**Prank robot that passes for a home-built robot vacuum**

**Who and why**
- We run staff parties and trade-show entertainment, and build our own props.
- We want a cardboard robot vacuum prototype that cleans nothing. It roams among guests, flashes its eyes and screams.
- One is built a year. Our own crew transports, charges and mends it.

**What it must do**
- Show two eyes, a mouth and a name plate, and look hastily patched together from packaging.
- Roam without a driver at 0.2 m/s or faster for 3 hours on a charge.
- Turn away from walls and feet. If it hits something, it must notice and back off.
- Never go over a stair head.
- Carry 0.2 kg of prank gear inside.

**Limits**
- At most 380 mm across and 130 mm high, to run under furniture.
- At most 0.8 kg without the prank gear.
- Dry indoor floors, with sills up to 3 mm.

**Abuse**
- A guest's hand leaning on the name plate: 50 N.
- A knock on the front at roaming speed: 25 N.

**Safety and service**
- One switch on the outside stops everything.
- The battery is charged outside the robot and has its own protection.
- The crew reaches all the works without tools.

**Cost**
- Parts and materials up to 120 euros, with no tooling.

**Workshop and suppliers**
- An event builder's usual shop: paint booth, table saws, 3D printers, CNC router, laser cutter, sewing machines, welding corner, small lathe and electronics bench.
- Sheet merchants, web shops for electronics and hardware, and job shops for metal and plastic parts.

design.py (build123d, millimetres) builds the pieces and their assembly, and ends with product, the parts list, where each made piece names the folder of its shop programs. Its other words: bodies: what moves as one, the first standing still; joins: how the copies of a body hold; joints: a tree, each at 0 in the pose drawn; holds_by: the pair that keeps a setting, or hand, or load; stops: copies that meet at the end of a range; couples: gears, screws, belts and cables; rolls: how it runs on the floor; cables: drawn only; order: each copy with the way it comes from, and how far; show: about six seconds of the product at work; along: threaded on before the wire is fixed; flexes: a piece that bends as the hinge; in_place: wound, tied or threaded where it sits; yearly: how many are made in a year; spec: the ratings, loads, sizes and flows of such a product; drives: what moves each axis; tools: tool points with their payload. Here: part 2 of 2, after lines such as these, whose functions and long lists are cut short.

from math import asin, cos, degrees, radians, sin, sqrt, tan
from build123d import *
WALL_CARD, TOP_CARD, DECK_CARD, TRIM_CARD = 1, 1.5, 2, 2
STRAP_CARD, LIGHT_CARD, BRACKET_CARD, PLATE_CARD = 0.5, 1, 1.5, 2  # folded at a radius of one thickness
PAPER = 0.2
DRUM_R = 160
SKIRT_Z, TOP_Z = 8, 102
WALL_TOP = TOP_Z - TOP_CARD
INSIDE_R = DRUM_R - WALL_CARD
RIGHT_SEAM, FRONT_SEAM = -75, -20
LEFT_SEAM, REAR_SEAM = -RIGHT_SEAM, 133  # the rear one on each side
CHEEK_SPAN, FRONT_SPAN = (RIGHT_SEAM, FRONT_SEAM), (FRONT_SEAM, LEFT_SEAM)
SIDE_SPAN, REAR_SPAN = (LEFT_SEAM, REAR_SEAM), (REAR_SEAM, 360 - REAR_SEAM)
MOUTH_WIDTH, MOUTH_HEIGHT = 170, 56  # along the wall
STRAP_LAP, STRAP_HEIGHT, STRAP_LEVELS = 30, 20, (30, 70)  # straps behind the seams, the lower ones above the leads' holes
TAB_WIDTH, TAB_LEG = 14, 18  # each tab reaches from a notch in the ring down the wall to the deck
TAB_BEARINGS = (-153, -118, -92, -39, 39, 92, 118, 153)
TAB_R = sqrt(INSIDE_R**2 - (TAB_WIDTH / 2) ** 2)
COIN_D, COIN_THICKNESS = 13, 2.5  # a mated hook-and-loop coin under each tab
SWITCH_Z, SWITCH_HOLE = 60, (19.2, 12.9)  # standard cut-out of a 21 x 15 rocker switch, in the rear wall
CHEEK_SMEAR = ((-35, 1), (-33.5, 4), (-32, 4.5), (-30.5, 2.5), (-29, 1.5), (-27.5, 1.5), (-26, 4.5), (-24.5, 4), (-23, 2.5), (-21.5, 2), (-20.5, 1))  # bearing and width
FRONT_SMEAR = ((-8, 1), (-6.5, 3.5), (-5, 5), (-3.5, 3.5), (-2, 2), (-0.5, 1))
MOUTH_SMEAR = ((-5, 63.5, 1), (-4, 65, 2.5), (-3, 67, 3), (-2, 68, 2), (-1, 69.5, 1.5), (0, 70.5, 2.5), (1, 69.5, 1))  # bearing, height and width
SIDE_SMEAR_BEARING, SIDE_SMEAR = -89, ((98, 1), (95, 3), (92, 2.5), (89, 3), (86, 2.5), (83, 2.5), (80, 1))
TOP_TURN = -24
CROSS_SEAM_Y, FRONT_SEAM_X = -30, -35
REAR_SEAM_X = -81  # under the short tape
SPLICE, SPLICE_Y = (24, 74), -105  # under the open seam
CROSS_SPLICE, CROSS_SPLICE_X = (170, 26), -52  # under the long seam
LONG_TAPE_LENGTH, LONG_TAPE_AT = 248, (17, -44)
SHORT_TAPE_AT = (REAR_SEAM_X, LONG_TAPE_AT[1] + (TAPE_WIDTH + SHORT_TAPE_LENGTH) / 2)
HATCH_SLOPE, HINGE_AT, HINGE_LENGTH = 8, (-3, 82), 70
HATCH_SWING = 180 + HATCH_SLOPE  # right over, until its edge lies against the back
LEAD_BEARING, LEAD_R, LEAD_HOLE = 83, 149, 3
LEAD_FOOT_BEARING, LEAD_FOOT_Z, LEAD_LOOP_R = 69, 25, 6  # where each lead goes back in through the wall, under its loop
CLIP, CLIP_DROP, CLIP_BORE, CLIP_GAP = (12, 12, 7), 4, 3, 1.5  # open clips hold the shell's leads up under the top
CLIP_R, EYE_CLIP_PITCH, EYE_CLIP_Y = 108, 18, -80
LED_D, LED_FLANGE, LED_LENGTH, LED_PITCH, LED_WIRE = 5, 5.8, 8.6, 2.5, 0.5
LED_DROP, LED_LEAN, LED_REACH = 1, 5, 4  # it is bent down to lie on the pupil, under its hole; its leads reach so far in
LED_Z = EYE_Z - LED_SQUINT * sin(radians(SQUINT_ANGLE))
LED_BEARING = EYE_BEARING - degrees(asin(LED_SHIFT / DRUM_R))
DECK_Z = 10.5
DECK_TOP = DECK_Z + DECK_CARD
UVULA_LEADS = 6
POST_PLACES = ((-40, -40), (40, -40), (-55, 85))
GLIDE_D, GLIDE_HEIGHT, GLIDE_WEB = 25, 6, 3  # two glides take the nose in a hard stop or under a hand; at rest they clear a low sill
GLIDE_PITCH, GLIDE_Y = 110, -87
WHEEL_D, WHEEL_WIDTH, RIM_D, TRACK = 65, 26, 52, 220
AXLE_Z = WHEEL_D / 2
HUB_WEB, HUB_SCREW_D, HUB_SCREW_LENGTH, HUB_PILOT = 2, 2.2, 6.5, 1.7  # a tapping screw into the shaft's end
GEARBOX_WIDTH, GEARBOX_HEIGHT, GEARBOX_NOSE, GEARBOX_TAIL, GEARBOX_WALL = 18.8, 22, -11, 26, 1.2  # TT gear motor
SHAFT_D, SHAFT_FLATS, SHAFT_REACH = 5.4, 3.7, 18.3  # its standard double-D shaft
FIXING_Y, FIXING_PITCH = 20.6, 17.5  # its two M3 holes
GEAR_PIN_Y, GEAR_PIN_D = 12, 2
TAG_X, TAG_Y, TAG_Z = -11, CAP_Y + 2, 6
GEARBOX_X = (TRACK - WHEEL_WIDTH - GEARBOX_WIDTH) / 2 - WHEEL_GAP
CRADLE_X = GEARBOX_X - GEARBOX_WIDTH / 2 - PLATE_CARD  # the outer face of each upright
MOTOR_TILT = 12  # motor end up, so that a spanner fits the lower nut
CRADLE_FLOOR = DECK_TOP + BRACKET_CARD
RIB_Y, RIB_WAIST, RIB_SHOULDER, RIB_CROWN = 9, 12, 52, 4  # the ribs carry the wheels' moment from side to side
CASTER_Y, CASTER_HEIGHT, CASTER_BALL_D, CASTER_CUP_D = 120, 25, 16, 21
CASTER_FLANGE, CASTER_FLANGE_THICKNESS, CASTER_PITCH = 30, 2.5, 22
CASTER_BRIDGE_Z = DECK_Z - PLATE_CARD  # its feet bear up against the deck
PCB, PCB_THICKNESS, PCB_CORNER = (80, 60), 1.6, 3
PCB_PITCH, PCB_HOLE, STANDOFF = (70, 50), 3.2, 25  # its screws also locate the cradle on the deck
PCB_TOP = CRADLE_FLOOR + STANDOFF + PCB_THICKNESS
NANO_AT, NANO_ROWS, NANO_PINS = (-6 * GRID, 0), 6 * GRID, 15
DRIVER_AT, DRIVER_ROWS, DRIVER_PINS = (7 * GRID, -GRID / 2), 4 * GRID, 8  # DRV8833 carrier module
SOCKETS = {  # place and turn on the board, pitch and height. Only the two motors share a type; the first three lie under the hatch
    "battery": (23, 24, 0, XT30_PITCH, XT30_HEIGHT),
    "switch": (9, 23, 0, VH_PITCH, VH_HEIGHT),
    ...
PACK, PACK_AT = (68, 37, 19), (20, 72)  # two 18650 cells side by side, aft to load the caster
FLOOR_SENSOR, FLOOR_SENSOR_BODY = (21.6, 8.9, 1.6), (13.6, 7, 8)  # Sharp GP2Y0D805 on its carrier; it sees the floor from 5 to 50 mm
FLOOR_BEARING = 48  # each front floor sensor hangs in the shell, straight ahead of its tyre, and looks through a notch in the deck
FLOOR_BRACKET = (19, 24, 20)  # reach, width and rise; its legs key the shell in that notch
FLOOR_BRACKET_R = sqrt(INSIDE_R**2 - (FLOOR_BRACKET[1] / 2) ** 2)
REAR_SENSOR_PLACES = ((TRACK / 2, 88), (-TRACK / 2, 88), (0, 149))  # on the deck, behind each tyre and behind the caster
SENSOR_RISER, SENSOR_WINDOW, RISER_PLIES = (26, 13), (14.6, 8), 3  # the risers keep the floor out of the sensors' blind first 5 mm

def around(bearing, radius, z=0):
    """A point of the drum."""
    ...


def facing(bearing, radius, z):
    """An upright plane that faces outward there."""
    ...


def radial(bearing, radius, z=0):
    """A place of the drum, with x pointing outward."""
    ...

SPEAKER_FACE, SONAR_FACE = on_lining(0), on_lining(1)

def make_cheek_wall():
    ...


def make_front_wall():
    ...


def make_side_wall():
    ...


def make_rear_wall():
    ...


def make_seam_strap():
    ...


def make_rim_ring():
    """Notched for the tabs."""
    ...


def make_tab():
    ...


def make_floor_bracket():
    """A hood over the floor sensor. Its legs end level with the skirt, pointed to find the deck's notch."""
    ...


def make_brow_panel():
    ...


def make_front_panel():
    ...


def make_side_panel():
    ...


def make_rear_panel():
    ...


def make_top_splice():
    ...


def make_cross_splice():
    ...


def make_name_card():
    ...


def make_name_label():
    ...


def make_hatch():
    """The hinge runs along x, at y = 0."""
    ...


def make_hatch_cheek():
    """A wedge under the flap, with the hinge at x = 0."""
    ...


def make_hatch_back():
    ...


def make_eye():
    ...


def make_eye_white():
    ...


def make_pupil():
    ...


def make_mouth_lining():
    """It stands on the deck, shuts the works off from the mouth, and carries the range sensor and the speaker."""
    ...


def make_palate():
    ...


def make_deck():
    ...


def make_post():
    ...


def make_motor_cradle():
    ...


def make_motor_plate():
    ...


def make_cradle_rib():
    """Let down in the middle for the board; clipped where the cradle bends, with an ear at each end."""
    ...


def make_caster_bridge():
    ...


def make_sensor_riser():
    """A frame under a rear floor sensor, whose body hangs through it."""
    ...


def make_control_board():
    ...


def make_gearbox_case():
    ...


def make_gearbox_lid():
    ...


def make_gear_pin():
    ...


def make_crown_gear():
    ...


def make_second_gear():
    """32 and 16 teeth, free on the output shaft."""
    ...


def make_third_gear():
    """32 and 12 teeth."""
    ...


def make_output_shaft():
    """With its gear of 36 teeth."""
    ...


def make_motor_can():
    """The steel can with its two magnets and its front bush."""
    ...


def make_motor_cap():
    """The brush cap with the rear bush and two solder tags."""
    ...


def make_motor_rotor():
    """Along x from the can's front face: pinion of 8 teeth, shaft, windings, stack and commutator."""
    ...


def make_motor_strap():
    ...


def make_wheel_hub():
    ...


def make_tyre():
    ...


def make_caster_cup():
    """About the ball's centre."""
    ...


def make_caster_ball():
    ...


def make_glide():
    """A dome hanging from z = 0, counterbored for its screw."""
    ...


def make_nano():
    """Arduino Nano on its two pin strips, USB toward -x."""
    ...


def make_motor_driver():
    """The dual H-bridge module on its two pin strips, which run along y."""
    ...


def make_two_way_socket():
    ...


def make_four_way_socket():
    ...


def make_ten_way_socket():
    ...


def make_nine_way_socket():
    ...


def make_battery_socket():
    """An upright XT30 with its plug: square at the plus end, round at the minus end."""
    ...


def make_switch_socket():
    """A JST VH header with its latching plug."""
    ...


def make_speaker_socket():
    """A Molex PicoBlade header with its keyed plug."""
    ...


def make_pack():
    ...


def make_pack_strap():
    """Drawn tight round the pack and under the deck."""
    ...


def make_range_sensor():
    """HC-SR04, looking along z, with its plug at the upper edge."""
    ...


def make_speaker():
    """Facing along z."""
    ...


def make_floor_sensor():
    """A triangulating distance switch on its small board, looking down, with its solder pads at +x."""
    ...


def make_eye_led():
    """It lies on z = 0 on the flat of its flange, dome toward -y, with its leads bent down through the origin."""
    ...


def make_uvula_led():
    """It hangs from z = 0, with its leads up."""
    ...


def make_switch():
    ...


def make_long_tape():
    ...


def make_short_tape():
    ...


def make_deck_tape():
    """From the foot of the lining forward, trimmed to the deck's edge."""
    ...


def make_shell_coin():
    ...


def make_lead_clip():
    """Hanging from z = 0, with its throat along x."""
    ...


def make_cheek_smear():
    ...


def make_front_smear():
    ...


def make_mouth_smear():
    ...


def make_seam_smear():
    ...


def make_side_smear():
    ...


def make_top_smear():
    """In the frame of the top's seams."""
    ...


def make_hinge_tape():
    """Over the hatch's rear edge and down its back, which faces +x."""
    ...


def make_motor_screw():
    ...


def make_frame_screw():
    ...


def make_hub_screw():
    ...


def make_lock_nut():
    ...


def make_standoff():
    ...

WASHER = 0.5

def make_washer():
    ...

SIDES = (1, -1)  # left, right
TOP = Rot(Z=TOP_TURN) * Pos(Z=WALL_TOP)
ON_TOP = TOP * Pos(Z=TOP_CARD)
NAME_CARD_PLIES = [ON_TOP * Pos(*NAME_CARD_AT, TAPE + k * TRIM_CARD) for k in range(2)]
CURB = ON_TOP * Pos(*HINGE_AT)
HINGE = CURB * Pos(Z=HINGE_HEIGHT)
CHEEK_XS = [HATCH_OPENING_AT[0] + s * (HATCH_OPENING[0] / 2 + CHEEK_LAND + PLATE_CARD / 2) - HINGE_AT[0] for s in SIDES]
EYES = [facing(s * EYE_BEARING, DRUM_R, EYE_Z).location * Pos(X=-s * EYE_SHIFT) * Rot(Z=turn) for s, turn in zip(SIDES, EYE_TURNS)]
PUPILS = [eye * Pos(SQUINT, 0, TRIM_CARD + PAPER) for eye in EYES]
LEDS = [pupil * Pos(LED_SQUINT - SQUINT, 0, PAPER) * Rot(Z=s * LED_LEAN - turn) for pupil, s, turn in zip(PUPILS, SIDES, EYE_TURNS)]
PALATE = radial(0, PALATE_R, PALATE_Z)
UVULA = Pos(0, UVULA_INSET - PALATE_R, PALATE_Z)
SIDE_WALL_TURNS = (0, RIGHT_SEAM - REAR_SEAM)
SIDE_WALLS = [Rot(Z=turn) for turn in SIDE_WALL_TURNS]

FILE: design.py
COIN_R = TAB_R - TAB_LEG + COIN_D / 2 + 0.5
CLIPS = [radial(s * LEAD_BEARING, CLIP_R, WALL_TOP) for s in SIDES]
EYE_CLIPS = [Pos(s * EYE_CLIP_PITCH, EYE_CLIP_Y, WALL_TOP) * Rot(Z=-90) for s in (*SIDES, 0)]  # the middle one for the uvula
STRAPS = [(FRONT_SEAM, STRAP_LEVELS[1])] + [(seam, z) for seam in (RIGHT_SEAM, LEFT_SEAM, REAR_SEAM, -REAR_SEAM) for z in STRAP_LEVELS]
TILT = Rot(X=MOTOR_TILT)
MOTORS = [Pos(s * GEARBOX_X, 0, AXLE_Z) * TILT * Rot(Y=90 - 90 * s) for s in SIDES]
WHEELS = [motor * Pos(X=TRACK / 2 - GEARBOX_X) for motor in MOTORS]
MOTOR_BOLTS = [motor * Pos(0, FIXING_Y, s * FIXING_PITCH / 2) * Rot(0, 90, 90) for motor in MOTORS for s in SIDES]
CASTER_BOLTS = [Pos(Y=CASTER_Y) * spot for spot in GridLocations(CASTER_PITCH, CASTER_PITCH, 2, 2)]
GLIDES = [Pos(s * GLIDE_PITCH / 2, GLIDE_Y, DECK_Z) for s in SIDES]
PCB_BOLTS = list(GridLocations(*PCB_PITCH, 2, 2))
ON_PCB = Pos(Z=PCB_TOP)
PLUGS = {name: ON_PCB * Pos(x, y) * Rot(Z=turn) for name, (x, y, turn, _, _) in SOCKETS.items()}
ON_DECK = Pos(Z=DECK_TOP)
PACK_SEAT = ON_DECK * Pos(*PACK_AT)
SONAR, SPEAKER = (ON_DECK * face.offset(-LIGHT_CARD / 2).location for face in (SONAR_FACE, SPEAKER_FACE))
FLOOR_BRACKETS = [radial(s * FLOOR_BEARING, FLOOR_BRACKET_R, SKIRT_Z) for s in SIDES]
FLOOR_SENSORS = [bracket * Pos(-FLOOR_BRACKET[0] / 2, 0, FLOOR_BRACKET[2]) * Rot(Z=s * 90) for bracket, s in zip(FLOOR_BRACKETS, SIDES)]
RISERS = [ON_DECK * Pos(x, y, k * PLATE_CARD) for x, y in REAR_SENSOR_PLACES for k in range(RISER_PLIES)]
REAR_SENSORS = [ON_DECK * Pos(x, y, RISER_PLIES * PLATE_CARD + FLOOR_SENSOR[2]) * Rot(Z=180 if x > 0 else 0) for x, y in REAR_SENSOR_PLACES]
SWITCH = facing(180, DRUM_R, SWITCH_Z).location
FLIP = Rot(X=180)


def copies(piece, places):
    return [place * piece for place in places]


if __name__ == "__main__":
    cradle_inside = CRADLE_X - BRACKET_CARD - GEARBOX_X
    assembly = Compound(children=[
        Location((0, 0, DECK_Z)) * make_deck(),  # Deck-1
        Location() * make_cheek_wall(),  # Cheek wall-1
        Location() * make_front_wall(),  # Front wall-1
        *copies(make_side_wall(), SIDE_WALLS),  # Side wall
        Location() * make_rear_wall(),  # Rear wall-1
        *copies(make_seam_strap(), [Pos(Z=z) * Rot(Z=seam) for seam, z in STRAPS]),  # Seam strap
        *copies(make_shell_coin(), [Pos(around(b, COIN_R, DECK_TOP)) for b in TAB_BEARINGS]),  # Shell coin
        *copies(make_tab(), [radial(b, TAB_R, DECK_TOP + COIN_THICKNESS) for b in TAB_BEARINGS]),  # Tab
        Location((0, 0, WALL_TOP - TOP_CARD)) * make_rim_ring(),  # Rim ring-1
        Location() * make_cheek_smear(),  # Cheek smear-1
        Location() * make_front_smear(),  # Front smear-1
        Location() * make_mouth_smear(),  # Mouth smear-1
        Location() * make_seam_smear(),  # Seam smear-1
        Location() * make_side_smear(),  # Side smear-1
        Rot(Z=TOP_TURN) * make_top_smear(),  # Top smear-1
        *copies(make_post(), [ON_DECK * Pos(x, y) for x, y in POST_PLACES]),  # Post
        TOP * make_brow_panel(),  # Brow panel-1
        TOP * make_front_panel(),  # Front panel-1
        TOP * make_side_panel(),  # Side panel-1
        TOP * make_rear_panel(),  # Rear panel-1
        TOP * Pos(FRONT_SEAM_X, SPLICE_Y, -STRAP_CARD) * make_top_splice(),  # Top splice-1
        TOP * Pos(CROSS_SPLICE_X, CROSS_SEAM_Y, -STRAP_CARD) * make_cross_splice(),  # Cross splice-1
        *copies(make_lead_clip(), CLIPS + EYE_CLIPS),  # Lead clip
        ON_TOP * Pos(*LONG_TAPE_AT) * make_long_tape(),  # Long tape-1
        ON_TOP * Pos(*SHORT_TAPE_AT) * Rot(Z=90) * make_short_tape(),  # Short tape-1
        *copies(make_name_card(), NAME_CARD_PLIES),  # Name card
        NAME_CARD_PLIES[1] * Pos(Z=TRIM_CARD) * make_name_label(),  # Name label-1
        CURB * Rot(X=90) * make_hatch_back(),  # Hatch back-1
        *copies(make_hatch_cheek(), [CURB * Plane.YZ.offset(x - PLATE_CARD / 2).location for x in CHEEK_XS]),  # Hatch cheek
        HINGE * Rot(X=HATCH_SLOPE) * make_hatch(),  # Hatch-1
        HINGE * Rot(Z=90) * make_hinge_tape(),  # Hinge tape-1
        *copies(make_eye(), EYES),  # Eye
        *copies(make_eye_white(), [eye * Pos(Z=TRIM_CARD) for eye in EYES]),  # Eye white
        *copies(make_pupil(), PUPILS),  # Pupil
        *copies(make_eye_led(), LEDS),  # Eye LED
        ON_DECK * make_mouth_lining(),  # Mouth lining-1
        PALATE * make_palate(),  # Palate-1
        UVULA * make_uvula_led(),  # Uvula LED-1
        ON_DECK * make_deck_tape(),  # Deck tape-1
        ON_DECK * make_motor_cradle(),  # Motor cradle-1
        *copies(make_cradle_rib(), [Pos(0, s * RIB_Y + PLATE_CARD / 2, CRADLE_FLOOR) * Rot(X=90) for s in SIDES]),  # Cradle rib
        *copies(make_motor_plate(), [Pos(x, 0, DECK_TOP) * Plane.YZ.location for x in (CRADLE_X, -CRADLE_X - PLATE_CARD)]),  # Motor plate
        *copies(make_gearbox_case(), MOTORS),  # Gearbox case
        *copies(make_gearbox_lid(), MOTORS),  # Gearbox lid
        *copies(make_gear_pin(), [motor * Pos(Y=GEAR_PIN_Y) for motor in MOTORS]),  # Gear pin
        *copies(make_crown_gear(), [motor * Pos(Y=GEAR_PIN_Y) for motor in MOTORS]),  # Crown gear
        *copies(make_second_gear(), MOTORS),  # Second gear
        *copies(make_third_gear(), [motor * Pos(Y=GEAR_PIN_Y) for motor in MOTORS]),  # Third gear
        *copies(make_output_shaft(), MOTORS),  # Output shaft
        *copies(make_motor_can(), MOTORS),  # Motor can
        *copies(make_motor_cap(), MOTORS),  # Motor cap
        *copies(make_motor_rotor(), [motor * Pos(Y=GEARBOX_TAIL) * Rot(Z=90) for motor in MOTORS]),  # Motor rotor
        *copies(make_motor_strap(), MOTORS),  # Motor strap
        *copies(make_wheel_hub(), WHEELS),  # Wheel hub
        *copies(make_tyre(), WHEELS),  # Tyre
        *copies(make_hub_screw(), [motor * Pos(X=SHAFT_REACH + HUB_WEB) * Rot(Y=90) for motor in MOTORS]),  # Hub screw
        *copies(make_motor_screw(), [bolt * Pos(Z=GEARBOX_WIDTH / 2) for bolt in MOTOR_BOLTS]),  # Motor screw
        *copies(make_washer(), [bolt * Pos(Z=cradle_inside) * FLIP for bolt in MOTOR_BOLTS]),  # Washer
        *copies(make_lock_nut(), [bolt * Pos(Z=cradle_inside - WASHER) * FLIP for bolt in MOTOR_BOLTS]),  # Lock nut
        Location((0, CASTER_Y, CASTER_BRIDGE_Z)) * make_caster_bridge(),  # Caster bridge-1
        Location((0, CASTER_Y, CASTER_BALL_D / 2)) * make_caster_cup(),  # Caster cup-1
        Location((0, CASTER_Y, CASTER_BALL_D / 2)) * make_caster_ball(),  # Caster ball-1
        *copies(make_washer(), [bolt * Pos(Z=CASTER_HEIGHT + PLATE_CARD) for bolt in CASTER_BOLTS]),  # Washer
        *copies(make_frame_screw(), [bolt * Pos(Z=CASTER_HEIGHT + PLATE_CARD + WASHER) for bolt in CASTER_BOLTS]),  # Frame screw
        *copies(make_lock_nut(), [bolt * Pos(Z=CASTER_HEIGHT - CASTER_FLANGE_THICKNESS) * FLIP for bolt in CASTER_BOLTS]),  # Lock nut
        *copies(make_standoff(), [bolt * Pos(Z=CRADLE_FLOOR) for bolt in PCB_BOLTS]),  # Standoff
        *copies(make_washer(), [bolt * Pos(Z=DECK_Z) * FLIP for bolt in PCB_BOLTS]),  # Washer
        *copies(make_frame_screw(), [bolt * Pos(Z=DECK_Z - WASHER) * FLIP for bolt in PCB_BOLTS]),  # Frame screw
        *copies(make_frame_screw(), [bolt * Pos(Z=PCB_TOP) for bolt in PCB_BOLTS]),  # Frame screw
        ON_PCB * Pos(Z=-PCB_THICKNESS) * make_control_board(),  # Control board-1
        ON_PCB * Pos(*NANO_AT) * make_nano(),  # Nano-1
        ON_PCB * Pos(*DRIVER_AT) * make_motor_driver(),  # Motor driver-1
        PLUGS["battery"] * make_battery_socket(),  # Battery socket-1
        PLUGS["switch"] * make_switch_socket(),  # Switch socket-1
        PLUGS["shell"] * make_ten_way_socket(),  # Ten way socket-1
        *copies(make_two_way_socket(), [PLUGS["left motor"], PLUGS["right motor"]]),  # Two way socket
        PLUGS["range"] * make_four_way_socket(),  # Four way socket-1
        PLUGS["speaker"] * make_speaker_socket(),  # Speaker socket-1
        PLUGS["rear floor"] * make_nine_way_socket(),  # Nine way socket-1
        PACK_SEAT * make_pack(),  # Pack-1
        PACK_SEAT * make_pack_strap(),  # Pack strap-1
        SONAR * make_range_sensor(),  # Range sensor-1
        SPEAKER * make_speaker(),  # Speaker-1
        *copies(make_glide(), GLIDES),  # Glide
        *copies(make_frame_screw(), [glide * Pos(Z=-GLIDE_WEB) * FLIP for glide in GLIDES]),  # Frame screw
        *copies(make_washer(), [glide * Pos(Z=DECK_CARD) for glide in GLIDES]),  # Washer
        *copies(make_lock_nut(), [glide * Pos(Z=DECK_CARD + WASHER) for glide in GLIDES]),  # Lock nut
        *copies(make_floor_bracket(), FLOOR_BRACKETS),  # Floor bracket
        *copies(make_floor_sensor(), FLOOR_SENSORS + REAR_SENSORS),  # Floor sensor
        *copies(make_sensor_riser(), RISERS),  # Sensor riser
        SWITCH * make_switch(),  # Switch-1
    ])

# ================================================================ product
KRAFT, WHITE, PINK = "#a9835a card", "#f2f1ec card", "#b83c52 card"
PANELS = ("Brow panel", "Front panel", "Side panel", "Rear panel")
WALLS = ("Cheek wall", "Front wall", "Side wall", "Rear wall")
STRIPS = {  # copy and span
    "Cheek wall-1": CHEEK_SPAN,
    "Front wall-1": FRONT_SPAN,
    **{f"Side wall-{n}": [end + turn for end in SIDE_SPAN] for n, turn in enumerate(SIDE_WALL_TURNS, 1)},
    "Rear wall-1": REAR_SPAN,
}
GEAR_MOTOR = "TT gear motor, brushed 6 V 1.5 A stall, with 48:1 gearbox"
WHEEL = "wheel 65 x 26 with rubber tyre for TT shaft"
CASTER = "ball caster, 16 mm steel ball, 25 mm high"
UP, DOWN = [0, 0, 1], [0, 0, -1]


def made(name, finish=KRAFT, material="card"):
    return {name: {"folder": name.lower().replace(" ", "_"), "material": material, "finish": finish}}


def bought(name, sold_as, finish, material, grams, **more):
    return {name: {"bought": sold_as, "finish": finish, "material": material, "grams": grams, **more}}


def named(piece, *numbers):
    return [f"{piece}-{n}" for n in numbers]


def spot(place, x=0, y=0, z=0):
    return (place * Pos(x, y, z)).position


def heading(place, x=0, y=0, z=0):
    return spot(place, x, y, z) - place.position


def wall_at(bearing):
    return next(strip for strip, (start, end) in STRIPS.items() if (bearing - start) % 360 < end - start)


def panel_over(point):
    x, y, _ = spot(TOP.inverse(), *point)
    return f"{PANELS[int(x > FRONT_SEAM_X) if y < CROSS_SEAM_Y else 2 + (x > REAR_SEAM_X)]}-1"


def glued(*stack):
    return [[a, b, "glue"] for a, b in zip(stack, stack[1:])]


def put(names, way=UP, travel=100):
    return {"put": names, "from": way, "travel": travel}


def stacked(names, way=UP, travel=100):
    return [put([name], way, travel) for name in names]


DECK = "Deck-1"
TABS, COINS = (named(piece, *range(1, len(TAB_BEARINGS) + 1)) for piece in ("Tab", "Shell coin"))
WALL_SMEARS = {"Cheek smear": CHEEK_SMEAR[0][0], "Front smear": FRONT_SMEAR[0][0], "Mouth smear": MOUTH_SMEAR[0][0], "Seam smear": FRONT_SEAM, "Side smear": SIDE_SMEAR_BEARING}
NAME_CARD_LAYERS = [*named("Name card", 1, 2), "Name label-1"]
EYE_LAYERS = [[f"{piece}-{n}" for piece in ("Eye", "Eye white", "Pupil", "Eye LED")] for n in (1, 2)]
BOARD_PARTS = ["Nano-1", "Motor driver-1", "Battery socket-1", "Switch socket-1", "Ten way socket-1", *named("Two way socket", 1, 2), "Four way socket-1", "Speaker socket-1", "Nine way socket-1"]
DRIVES = [(1, "left", 1), (2, "right", -1)]
REAR_STACKS = [[*named("Sensor riser", *range(n * RISER_PLIES + 1, (n + 1) * RISER_PLIES + 1)), f"Floor sensor-{n + 3}"] for n in range(len(REAR_SENSORS))]
GEAR_TRAIN = [  # body, piece, a point of its axis and its direction in the gear motor, turns for one of the stage after it
    ("third gear", "Third gear", (5, GEAR_PIN_Y, 0), (1, 0, 0), -3),
    ("second gear", "Second gear", (0, 0, 0), (1, 0, 0), -2),
    ("crown gear", "Crown gear", (-3, GEAR_PIN_Y, 0), (1, 0, 0), -2),
    ("rotor", "Motor rotor", (0, GEARBOX_TAIL, 0), (0, 1, 0), -4),
]


def gear_couples(n, side):
    stages = [("wheel", "Output shaft"), *(stage[:2] for stage in GEAR_TRAIN)]
    return [{"follows": f"{side} {body}", "drive": f"{side} {slower}", "ratio": ratio, "between": [f"{piece}-{n}", f"{mate}-{n}"], "unit": True}
            for (slower, mate), (body, piece, _, _, ratio) in zip(stages, GEAR_TRAIN)]


def drive_steps(n, side, s):
    """All but the washers and lock nuts from outboard, with the cradle on the deck: the way a motor or wheel is changed."""
    pair, out, inward = (2 * n - 1, 2 * n), [s, 0, 0], [-s, 0, 0]
    unit = [f"{piece}-{n}" for piece in ("Gearbox case", "Gearbox lid", "Gear pin", "Crown gear", "Second gear", "Third gear", "Output shaft", "Motor can", "Motor cap", "Motor rotor", "Motor strap")]
    return [
        put(unit, out, 30),
        put(named("Motor screw", *pair), out, 35),
        put(named("Washer", *pair), inward, 30),
        put(named("Lock nut", *pair), inward, 30),
        {"put": [f"Wheel hub-{n}", f"Tyre-{n}"], "path": [[s * 8.5, 0, 0], [0, 0, 80]]},
        put([f"Hub screw-{n}"], out, 30),
    ]


def wire(d, finish, stops):
    return {"d": d, "finish": f"{finish} plastic", "through": [["chassis", list(point), list(Vector(way).normalized())] for point, way in stops]}


def pair(d, stops, colours=("red", "black")):
    """Two wires side by side; each stop is a point, a direction and the step from there to the first wire."""
    return [wire(d, colour, [(Vector(point) + Vector(step) * s, way) for point, way, step in stops]) for s, colour in zip(SIDES, colours)]


def at_plug(name, s=1, ways=0):
    """The top of a plug, so many ways from its middle."""
    *_, pitch, height = SOCKETS[name]
    return spot(PLUGS[name], x=ways * pitch, z=height), UP, heading(PLUGS[name], x=-s * pitch / 2)


def through_clip(clip):
    return [(spot(clip, end * CLIP[0] / 2, 0, -CLIP_DROP), heading(clip, x=1)) for end in (-1, 1)]


def motor_leads(n, side, s):
    """Over the board and the ribs, and behind the cradle to the two tags on the motor's cap."""
    start, tags = at_plug(f"{side} motor"), spot(MOTORS[n - 1], TAG_X, TAG_Y)
    way = {1: [(start[0] + (10, 2, 16), (1, 0.5, 0.3), (-0.5, 1, 0)), ((56, 20, 68), (0.1, 1, -0.1), (-1.2, 0, 0))],
           -1: [(start[0] + (-14, 0, 14), (-1, 0, 0), (0, 1.2, 0)), ((-36, -6, 65), (-1, 0.2, 0), (0.2, 1.2, 0)), ((-55, 16, 67), (-0.1, 1, 0), (1.2, 0, 0))]}[s]
    return pair(1.5, [
        start,
        *way,
        (tags + (-s * 16, -7, 19), (s * 0.1, 0.6, -1), (-s * 1.2, -0.4, -0.4)),
        (tags + (-s * 11, -1, 5), (s, 0.1, -0.9), (-s * 1.5, -0.5, -3.5)),
        (tags, (s, 0, 0), heading(TILT, z=-TAG_Z))])


def floor_lead(n, side, s):
    """Through its clip, up through the top, down the outside of the wall, round a loop of slack and back in through the wall."""
    start, hole, foot = at_plug("shell", ways=s * 3.5)[0], s * LEAD_BEARING, s * LEAD_FOOT_BEARING
    out, back, sensor = around(foot, 1), around(foot + s * 90, 1), FLOOR_SENSORS[n - 1]
    side_way, knot = (out / 4 + back).normalized(), around(foot, DRUM_R + 2, LEAD_FOOT_Z + LEAD_LOOP_R)
    loop = [(knot + side_way * LEAD_LOOP_R * (1 - cos(radians(a))) + Vector(DOWN) * LEAD_LOOP_R * sin(radians(a)) + out * a / 80,
             side_way * sin(radians(a)) + Vector(DOWN) * cos(radians(a)) + out / 10) for a in range(0, 361, 45)]
    root = around(hole, LEAD_R, TOP_Z - 1)
    reach = (around(hole - s * 3, DRUM_R + 2, TOP_Z - 1) - root) / 2
    rise = Vector(UP) * reach.length
    hook = [(root + reach * (1 - cos(radians(a))) + rise * sin(radians(a)), reach * sin(radians(a)) + rise * cos(radians(a))) for a in range(0, 181, 45)]
    return wire(2, "black", [
        (start, UP),
        (start + (s * 20, -14, 28), (s, -0.6, 0.3)),
        *through_clip(CLIPS[n - 1]),
        (around(hole, LEAD_R - 11, WALL_TOP - 15), around(hole, 1)),
        (around(hole, LEAD_R, WALL_TOP - 4), UP),
        *hook,
        (around(hole - s * 6, DRUM_R + 2, 80), Vector(DOWN) - back * 0.6),
        (around(foot + s * 1.5, DRUM_R + 2, 54), Vector(DOWN) - back * 0.4),
        *loop,
        (around(foot, DRUM_R, LEAD_FOOT_Z), -out),
        (around(foot, INSIDE_R, LEAD_FOOT_Z), -out),
        (around(foot - s * 4, INSIDE_R - 10, LEAD_FOOT_Z), -back),
        (spot(sensor, FLOOR_SENSOR[0] / 2, 0, -FLOOR_SENSOR[2]), heading(sensor, x=-1))])


def eye_leads(n, side, s):
    """Forward under the top, through its clip and out through the wall. The right pair's slack hangs in a loop in the mouth."""
    led, start, bearing, across = LEDS[n - 1], at_plug("shell", -s, 2 * s), s * LED_BEARING, (s * 0.65, 0, 0)
    slack = {1: [((40, -108, 88), (1, -0.6, -0.3), (0.3, 0.6, 0)),
                 ((84, -104, 62), (1, 0, -0.5), (0, 0.65, 0))],
             -1: [((-26, -113, 78), (-0.2, -0.3, -1), across),
                  ((-28, -116, 30), (0, 0, -1), across),
                  ((-18, -119, 16), (1, -0.1, -0.1), (0, -0.65, 0)),
                  ((-8, -120, 15.5), (1, -0.2, 0), (-0.1, -0.65, 0)),
                  ((-3.5, -126, 15.5), (-0.1, -1, 0), (-0.65, 0, 0)),
                  ((-20, -136, 15.5), (-1, -0.1, 0), (0, 0.65, 0)),
                  ((-42, -130, 18), (-1, 0.2, 0.4), (0.1, 0.65, 0)),
                  ((-54, -129, 46), (-0.1, 0, 1), (0, 0.65, 0)),
                  ((-68, -122, 71), (-1, 0.8, 0), (0.4, 0.5, 0)),
                  ((-92, -102, 59), (-1, 0.2, -0.5), (0, 0.65, 0))]}[s]
    step = heading(led, x=LED_PITCH / 2)
    return pair(1.2, [
        start,
        (start[0] + (s * 6 + 8, -28, 32), (s * 0.1 + 0.1, -1, 0.3), across),
        *((point, way, across) for point, way in through_clip(EYE_CLIPS[n - 1])),
        *slack,
        (around(bearing, INSIDE_R - 8, LED_Z), around(bearing, 1), step),
        (spot(led, z=-LED_REACH), heading(led, z=1), step)], ("black", {1: "red", -1: "#3a2a22"}[s]))


def uvula_leads():
    """Forward under the top, through the middle clip and down behind the wall."""
    start, across = at_plug("shell", -1), (0.65, 0, 0)
    return pair(1.2, [
        start,
        (start[0] + (8, -28, 35), (0.1, -1, 0.3), across),
        *((point, way, across) for point, way in through_clip(EYE_CLIPS[2])),
        (spot(UVULA, 0, 14, 30), (0, -1, -0.7), across),
        (spot(UVULA, z=UVULA_LEADS), DOWN, (LED_PITCH / 2, 0, 0))], ("orange", "black"))


def rear_lead(sensor, ways, route):
    """Off the board's front edge, back under the board and over the deck."""
    start = at_plug("rear floor", ways=ways)[0]
    return wire(2, "black", [
        (start, UP),
        (start + (0, -8, 9), (0, -1, 0)),
        (start + (0, -15, -1), DOWN),
        ((start.X, -28, 32), (0, 1, 0)),
        ((start.X, 28, 31), (0, 1, -0.1)),
        *route,
        (spot(sensor, FLOOR_SENSOR[0] / 2), heading(sensor, x=-1))])


def rear_leads():
    """To the left, the right and the caster's sensor; the last lead passes round the pack."""
    beside = [[((s * 46, 39, 18), (s, 0.1, -0.1)), ((s * 74, 58, 16), (s * 0.6, 1, 0)), ((s * 84, 78, 20), (s * 0.6, 1, 0))] for s in SIDES]
    behind = [((44, 44, 19), (1, 0.1, -0.1)), ((64, 64, 15), (0, 1, 0)), ((56, 108, 16), (-0.5, 1, 0)), ((32, 142, 20), (-1, 0.5, 0))]
    return [rear_lead(*lead) for lead in zip(REAR_SENSORS, (-3, 3, 0), (*beside, behind))]


# Supply rails and leads:
#   pack, 7.4 V (8.4 full), good for 5 A, 3.3 A drawn at most: pack > XT30 socket J1 > 4 A fuse F1 > VH socket J2 > 6 A rocker switch > motor rail, by 0.5 mm2 pairs.
#     The switch is the stop: it cuts drives and logic.
#   motor rail, 7.4 V, 3 A: the DRV8833 driver module A2, 2 A peak a channel > XH sockets J3 and J4 > 0.35 mm2 pairs > left and right motor, 0.5 A rated, 1.5 A stalled.
#     A 10 nF capacitor across each motor's socket quiets its brushes.
#     Each channel chops at 1.5 A by its 0.13 ohm shunt, also in a reversal, and PWM is capped at 6 V. D9 and D10 drive forward, D5 and D6 back.
#     The Nano reads both shunts, at A6 and A7: twice the running current for 0.3 s is a bump or a jam, and it cuts that drive, backs off and turns.
#   logic rail, 5 V, 0.12 A: the Nano A1 takes the motor rail at its VIN, and its own regulator feeds the sensors and the speaker.
#   range sensor: 5 V, trigger, echo and ground from J5, by a four-core cable.
#   front floor sensors: 5 V, signal and ground from the shell's socket J6, by the two black three-core leads outside the wall
#   rear floor sensors: 5 V, signal and ground from J8, by three black three-core leads on the deck.
#     When one loses the floor, the Nano stops the drives. It never reverses faster than 0.25 m/s.
#   eye and uvula LEDs: 13 mA each from a pin of the Nano, through 220 ohms and J6, by a pair.
#     Left eye on J6.7 and J6.8, right eye on J6.4 and J6.3, uvula on J6.6 and J6.5; each eye's return is crimped in with its side's floor sensor ground.
#   speaker: switched by Q1 from A0, on a timer of its own, through 47 ohms and J7, by a pair. There are no brakes, encoders or fans.
#   Lamps and front floor sensors are one harness, which lies wholly on the shell: its bare ends are threaded and soldered there, on the bench.
#   Its plug and the switch's are pulled through the hatch, and the shell then lifts off. The pack is charged outside the robot.
#   Each soldered end lies in a bead of hot glue as its relief; these beads are left out
def cables():
    pack_end, switch_tags = spot(PACK_SEAT, PACK[0] / 2, -8, PACK[2] / 2 + 4), spot(SWITCH, z=-17)
    battery, switch, speaker, sonar = at_plug("battery", -1), *(at_plug(name) for name in ("switch", "speaker", "range"))
    pads, back = spot(SPEAKER, 0, 10, -4), heading(SPEAKER, z=-1)
    return [
        *pair(1.7, [battery, (battery[0] + (18, 14, 16), (1, 0.7, 0), (0.7, -1, 0)), (pack_end + (7, -10, 34), (0.4, 0.5, -1), (0.3, -1.2, -0.4)),
                    (pack_end + (9, -1, 8), (-0.3, 0.2, -1), (0, -1.2, 0)), (pack_end, (-1, 0, 0), (0, -1.2, 0))]),
        *pair(1.7, [switch, (switch[0] + (-4, 20, 18), (-0.3, 1, 0), (-1.2, -0.3, 0)), ((-6, 90, 68), (0, 1, -0.2), (-1.2, 0, 0)),
                    (switch_tags + (-1, -14, 0), (0.1, 1, 0), (-3, 0, 0)), (switch_tags, (0, 1, 0), (-3.5, 0, 0))]),
        *pair(1, [speaker, (speaker[0] + (2, -14, 14), (0.1, -1, 0), (-0.6, 0, 0)), ((-27, -62, 57), (-0.4, -1, -0.2), (-0.6, 0.2, 0)),
                  (pads + back * 14 + (0, 0, 2), -back - (0, 0, 0.2), heading(SPEAKER, x=-1.5)), (pads, -back, heading(SPEAKER, x=-2))]),
        wire(3, "grey", [(sonar[0], UP), ((sonar[0].X / 2, -62, 76), (0.2, -1, 0)), (spot(SONAR, 0, 21, -2.85), DOWN)]),
        *(lead for drive in DRIVES for lead in (*motor_leads(*drive), *eye_leads(*drive), floor_lead(*drive))),
        *uvula_leads(),
        *rear_leads(),
    ]


product = {
    "name": "Michael cardboard robot",
    "yearly": 1,

    "pieces": {name: entry for group in [
        *map(made, (*WALLS, *PANELS, "Eye", "Name card", "Hatch", "Deck")),
        *map(made, ("Seam strap", "Rim ring", "Tab", "Post", "Top splice", "Cross splice", "Hatch back", "Hatch cheek")),
        *map(made, ("Motor cradle", "Cradle rib", "Motor plate", "Caster bridge", "Floor bracket", "Sensor riser")),
        made("Eye white", WHITE),
        made("Name label", WHITE),
        made("Pupil", "#55575c card"),
        made("Mouth lining", PINK),
        made("Palate", PINK),
        made("Control board", "green", "FR4"),
        bought("Long tape", "white cloth tape 48 mm, 248 long", "#f2f1ec fabric", "fabric", 2.4),
        bought("Short tape", "white cloth tape 48 mm, 126 long", "#f2f1ec fabric", "fabric", 1.2),
        bought("Deck tape", "white cloth tape 48 mm, 26 long", "#f2f1ec fabric", "fabric", 0.2),
        bought("Hinge tape", "brown paper tape 22 mm, 64 long", KRAFT, "card", 0.2, flexible=True),
        bought("Shell coin", "self-adhesive hook-and-loop coin 13 mm, mated pair", "black fabric", "fabric", 0.1),
        bought("Lead clip", "self-adhesive open cable clip 12 x 12 for 3 mm", "white plastic", "PA6", 0.4),
        *(bought(name, "polyamide hot-melt glue, as it sets in the joint", "#d6bcab plastic", "PA6", 0.06) for name in (*WALL_SMEARS, "Top smear")),
        *(bought(half, GEAR_MOTOR, "yellow plastic", "ABS", 3.5) for half in ("Gearbox case", "Gearbox lid")),
        bought("Gear pin", GEAR_MOTOR, "steel", "steel C45", 0.4),
        *(bought(gear, GEAR_MOTOR, "white plastic", "acetal (POM)", 0.7) for gear in ("Crown gear", "Second gear", "Third gear")),
        bought("Output shaft", GEAR_MOTOR, "white plastic", "acetal (POM)", 1.8),
        bought("Motor can", GEAR_MOTOR, "zinc steel", "steel DC01", 10),
        bought("Motor cap", GEAR_MOTOR, "orange plastic", "PA6", 1.2),
        bought("Motor rotor", GEAR_MOTOR, "copper", "copper", 7),
        bought("Motor strap", GEAR_MOTOR, "clear", "PC", 0.4),
        bought("Wheel hub", WHEEL, "yellow plastic", "ABS", 12),
        bought("Tyre", WHEEL, "black rubber", "rubber", 18),
        bought("Caster cup", CASTER, "black plastic", "acetal (POM)", 6),
        bought("Caster ball", CASTER, "chrome", "bearing steel 100Cr6", 16.7),
        bought("Glide", "screw-on nylon dome glide 25 x 6", "white plastic", "PA6", 1.8),
        bought("Nano", "Arduino Nano v3 controller module 5 V", "blue plastic", "FR4", 7),
        bought("Motor driver", "DRV8833 dual H-bridge motor driver module, 2.7 to 10.8 V, 2 A peak a channel", "green plastic", "FR4", 1.8),
        bought("Two way socket", "JST XH 2-way socket with keyed plug, 3 A", "white plastic", "PA6", 0.4),
        bought("Four way socket", "JST XH 4-way socket with keyed plug, 3 A", "white plastic", "PA6", 0.8),
        bought("Ten way socket", "JST XH 10-way socket with keyed plug, 3 A", "white plastic", "PA6", 1.8),
        bought("Nine way socket", "JST XH 9-way socket with keyed plug, 3 A", "white plastic", "PA6", 1.6),
        bought("Battery socket", "XT30 2-way socket with keyed plug, 15 A", "yellow plastic", "PA6", 2),
        bought("Switch socket", "JST VH 2-way socket with latching plug, 10 A", "white plastic", "PA6", 1.3),
        bought("Speaker socket", "Molex PicoBlade 2-way socket with keyed plug, 1 A", "white plastic", "PA6", 0.1),
        bought("Pack", "Li-ion battery pack 2S 7.4 V 2200 mAh 5 A with protection board and thermistor", "blue plastic", "PVC", 96),
        bought("Pack strap", "hook-and-loop strap 20 x 150", "black fabric", "fabric", 1.5),
        bought("Range sensor", "ultrasonic range sensor HC-SR04 5 V 15 mA", "aluminium", "FR4", 8.5),
        bought("Speaker", "loudspeaker 28 mm 32 ohm 0.5 W", "black plastic", "ABS", 6),
        bought("Floor sensor", "infrared distance sensor module GP2Y0D805 5 V 5 mA", "black plastic", "FR4", 1.3),
        bought("Eye LED", "LED 5 mm red 2 V 20 mA", "#c0181c plastic", "PC", 0.3),
        bought("Uvula LED", "LED 8 mm orange diffused 2 V 20 mA", "#d9692e plastic", "PC", 0.7),
        bought("Switch", "rocker switch 21 x 15, 6 A", "black plastic", "PA6", 4),
        bought("Standoff", "nylon hexagon standoff M3 x 25, tapped through", "black plastic", "PA6", 0.6,
               threads=[{"male": False, "d": 3, "pitch": 0.5, "from": [0, 0, 0], "to": [0, 0, STANDOFF]}]),
        {"Motor screw": {"bought": "ISO7045 M3x30"}, "Frame screw": {"bought": "ISO7045 M3x12"},
         "Hub screw": {"bought": "TAPPING 2.2x6.5"}, "Lock nut": {"bought": "ISO10511 M3"}, "Washer": {"bought": "ISO7089 M3"}},
    ] for name, entry in group.items()},
    "bodies": {
        "chassis": [DECK],
        **{f"{side} wheel": [f"Output shaft-{n}", f"Wheel hub-{n}", f"Tyre-{n}", f"Hub screw-{n}"] for n, side, _ in DRIVES},
        **{f"{side} {body}": [f"{piece}-{n}"] for n, side, _ in DRIVES for body, piece, *_ in GEAR_TRAIN},
        "caster ball": ["Caster ball-1"],
        "hatch": ["Hatch-1"],
    },
    "joins": [
        *([f"Seam strap-{k}", wall_at(seam + s), "glue"] for k, (seam, _) in enumerate(STRAPS, 1) for s in SIDES),
        *(join for k, b in enumerate(TAB_BEARINGS, 1) for join in glued(DECK, f"Shell coin-{k}", f"Tab-{k}", wall_at(b))),
        *(["Rim ring-1", piece, "glue"] for piece in (*TABS, *(f"{panel}-1" for panel in PANELS), *STRIPS)),
        # Hot glue also runs round between wall and top; it is drawn only where it stands out
        *([f"{name}-1", wall_at(b), "glue"] for name, b in WALL_SMEARS.items()),
        ["Seam smear-1", "Cheek wall-1", "glue"],
        *glued("Brow panel-1", "Top smear-1", "Side panel-1"),
        *([DECK, post, "glue"] for post in named("Post", 1, 2, 3)),  # the top only lies on them
        *(["Cross splice-1", f"{panel}-1", "glue"] for panel in PANELS),
        *([f"Lead clip-{n}", panel_over(clip.position), "glue"] for n, clip in enumerate(CLIPS + EYE_CLIPS, 1)),
        *glued("Brow panel-1", "Top splice-1", "Front panel-1"),
        *(["Long tape-1", f"{panel}-1", "glue"] for panel in PANELS),
        *glued("Side panel-1", "Short tape-1", "Rear panel-1"),
        *glued("Long tape-1", *NAME_CARD_LAYERS),
        *([curb, "Rear panel-1", "glue"] for curb in ("Hatch back-1", *named("Hatch cheek", 1, 2))),
        *glued("Hatch back-1", "Hinge tape-1", "Hatch-1"),
        # Hot glue fills the wedge behind each eye for 20 mm each way from the line where it touches, and is left out
        *glued("Front wall-1", *EYE_LAYERS[0]),
        *glued("Cheek wall-1", *EYE_LAYERS[1]),
        *glued("Front wall-1", "Palate-1", "Uvula LED-1"),
        *([DECK, piece, "glue"] for piece in ("Mouth lining-1", "Deck tape-1", "Motor cradle-1", "Caster bridge-1")),
        *(join for n in (1, 2) for join in glued(DECK, f"Motor plate-{n}", "Motor cradle-1", f"Cradle rib-{n}")),
        *([f"Wheel hub-{n}", f"Output shaft-{n}", "press"] for n in (1, 2)),  # the flats drive, and the hub screw keeps it on
        *glued("Range sensor-1", "Mouth lining-1", "Speaker-1"),
        *(join for n, _, s in DRIVES for join in glued(wall_at(s * FLOOR_BEARING), f"Floor bracket-{n}", f"Floor sensor-{n}")),
        *(join for stack in REAR_STACKS for join in glued(DECK, *stack)),
        *glued("Switch-1", "Rear wall-1"),
        *([part, "Control board-1", "solder"] for part in BOARD_PARTS),
        # The strap closes on its own hooks, with no knot
        ["Pack strap-1", "Pack-1", "tie"],
        ["Pack strap-1", DECK, "tie"],
    ],
    "joints": [
        *({"name": f"{side} wheel", "type": "hinge", "on": "chassis", "moves": f"{side} wheel", "at": [s * GEARBOX_X, 0, AXLE_Z], "axis": [1, 0, 0]} for _, side, s in DRIVES),
        *({"name": f"{side} {body}", "type": "hinge", "on": "chassis", "moves": f"{side} {body}", "at": spot(MOTORS[n - 1], *at), "axis": heading(TILT, axis[0], s * axis[1])}
          for n, side, s in DRIVES for body, _, at, axis, _ in GEAR_TRAIN),
        # The ball turns any way in its cup; only its turn in straight running is listed
        {"name": "caster", "type": "hinge", "on": "chassis", "moves": "caster ball", "at": [0, CASTER_Y, CASTER_BALL_D / 2], "axis": [1, 0, 0]},
        {"name": "hatch", "type": "hinge", "on": "chassis", "moves": "hatch", "at": HINGE.position, "axis": heading(HINGE, x=-1), "range": [0, HATCH_SWING], "flexes": "Hinge tape-1", "holds_by": "hand"},
    ],
    "stops": [{"joint": "hatch", "at": 0, "between": ["Hatch-1", "Hatch cheek-1"]}, {"joint": "hatch", "at": HATCH_SWING, "between": ["Hatch-1", "Hatch back-1"]}],
    "couples": [couple for n, side, _ in DRIVES for couple in gear_couples(n, side)],
    # At 6 V: rated at 0.5 A, peak at stall, speed without load.
    "drives": [{"joint": f"{side} wheel", "by": [f"Motor can-{n}", f"Motor rotor-{n}"], "rated": 0.02, "peak": 0.08, "speed": 1200, "brake": False} for n, side, _ in DRIVES],
    # It also steers and spins on the spot, by running its wheels at different speeds; only straight running is listed
    "rolls": {"along": [0, -1, 0], "wheels": [["left wheel", "Tyre-1"], ["right wheel", "Tyre-2"], ["caster", "Caster ball-1"]]},
    "tools": [{"on": DECK, "at": [-45, 50, DECK_TOP], "payload_kg": 0.2}],  # free deck for prank gear
    "cables": cables(),
    "order": [
        {"put": [DECK]},
        put(named("Motor plate", 1, 2)),
        put(["Motor cradle-1"]),
        put(named("Cradle rib", 1, 2)),
        *(step for drive in DRIVES for step in drive_steps(*drive)),
        put(["Caster bridge-1"], DOWN, 30),
        put(["Caster cup-1", "Caster ball-1"], DOWN, 30),
        put(named("Washer", 5, 6, 7, 8), UP, 20),
        put(named("Frame screw", 1, 2, 3, 4), UP, 20),
        put(named("Lock nut", 5, 6, 7, 8), DOWN, 30),
        put(named("Standoff", 1, 2, 3, 4), UP, 50),
        put(named("Washer", 9, 10, 11, 12), DOWN, 20),
        put(named("Frame screw", 5, 6, 7, 8), DOWN, 20),
        {"group": "controller", "steps": [{"put": ["Control board-1"]}, put(BOARD_PARTS, UP, 20)]},
        put(["@controller"], UP, 30),
        put(named("Frame screw", 9, 10, 11, 12), UP, 30),
        put(["Deck tape-1", *named("Post", 1, 2, 3)]),
        put(named("Glide", 1, 2), DOWN, 20),
        put(named("Frame screw", 13, 14), DOWN, 30),
        put(named("Washer", 13, 14), UP, 20),
        put(named("Lock nut", 9, 10), UP, 20),
        {"group": "mouth", "steps": [{"put": ["Mouth lining-1"]}, put(["Range sensor-1"], heading(SONAR, z=-1), 40), put(["Speaker-1"], heading(SPEAKER, z=-1), 20)]},
        put(["@mouth"]),
        *(put(list(layer), UP, 30) for layer in zip(*REAR_STACKS)),
        put(["Pack-1"]),
        {"put": ["Pack strap-1"], "in_place": "tied"},
        # The shell is built aside, upside down on its top: each wall strip stands on the top and lies against the ring and the tabs.
        {"group": "shell", "steps": [
            {"put": ["Top splice-1"]},
            put(["Brow panel-1", "Front panel-1"], UP, 20),
            put(["Cross splice-1"], DOWN, 20),
            put(["Side panel-1", "Rear panel-1"], UP, 20),
            put(["Rim ring-1", *named("Lead clip", 1, 2, 3, 4, 5)], DOWN, 20),
            put(TABS, DOWN, 20),
            *stacked(STRIPS, DOWN),
            *(put([f"Seam strap-{k}" for k, (_, z) in enumerate(STRAPS, 1) if z == level], DOWN) for level in reversed(STRAP_LEVELS)),
            put(["Palate-1"], [0, 1, 0], 20),
            put(["Uvula LED-1"], DOWN, 60),
            *(put([f"{name}-1"], around(b, 1), 20) for name, b in WALL_SMEARS.items()),
            put(named("Floor bracket", 1, 2), DOWN, 30),
            put(named("Floor sensor", 1, 2), DOWN, 30),
            put(COINS, DOWN, 20),
            put(["Switch-1"], [0, 1, 0], 30),
            *(step for eye, stack in zip(EYES, EYE_LAYERS) for step in stacked(stack, heading(eye, z=1), 40))]},
        put(["@shell"]),
        *stacked(["Top smear-1", "Long tape-1", "Short tape-1", *NAME_CARD_LAYERS, "Hatch back-1", *named("Hatch cheek", 1, 2), "Hatch-1"], UP, 30),
        put(["Hinge tape-1"], heading(HINGE, 0, 1, 1).normalized(), 30),
    ],
    "show": [
        {"move": {"roll": 300}, "seconds": 1.4},
        {"light": True, "seconds": 0.5},
        {"move": {"roll": 150}, "seconds": 0.8},
        {"move": {"roll": 450}, "seconds": 1.4},
        {"move": {"hatch": 100}, "seconds": 1.1},
    ],
    "spec": {
        "grams": 600,
        "size": [2 * DRUM_R, 2 * DRUM_R + 5, 116],  # over the switch and the hatch
        "volts": 7.4,
        "watts": 4.5,
        "run_hours": 3,
        "loads": [  # a hand leaning on the top, and a knock on the wall at cruising speed
            {"on": "Name label-1", "newtons": 50, "way": DOWN, "at": spot(NAME_CARD_PLIES[1], z=TRIM_CARD + PAPER)},
            {"on": "Front wall-1", "newtons": 25, "way": [0, 1, 0], "at": around(0, DRUM_R, (SKIRT_Z + MOUTH_HEIGHT + WALL_TOP) / 2)},
        ],
    },
}
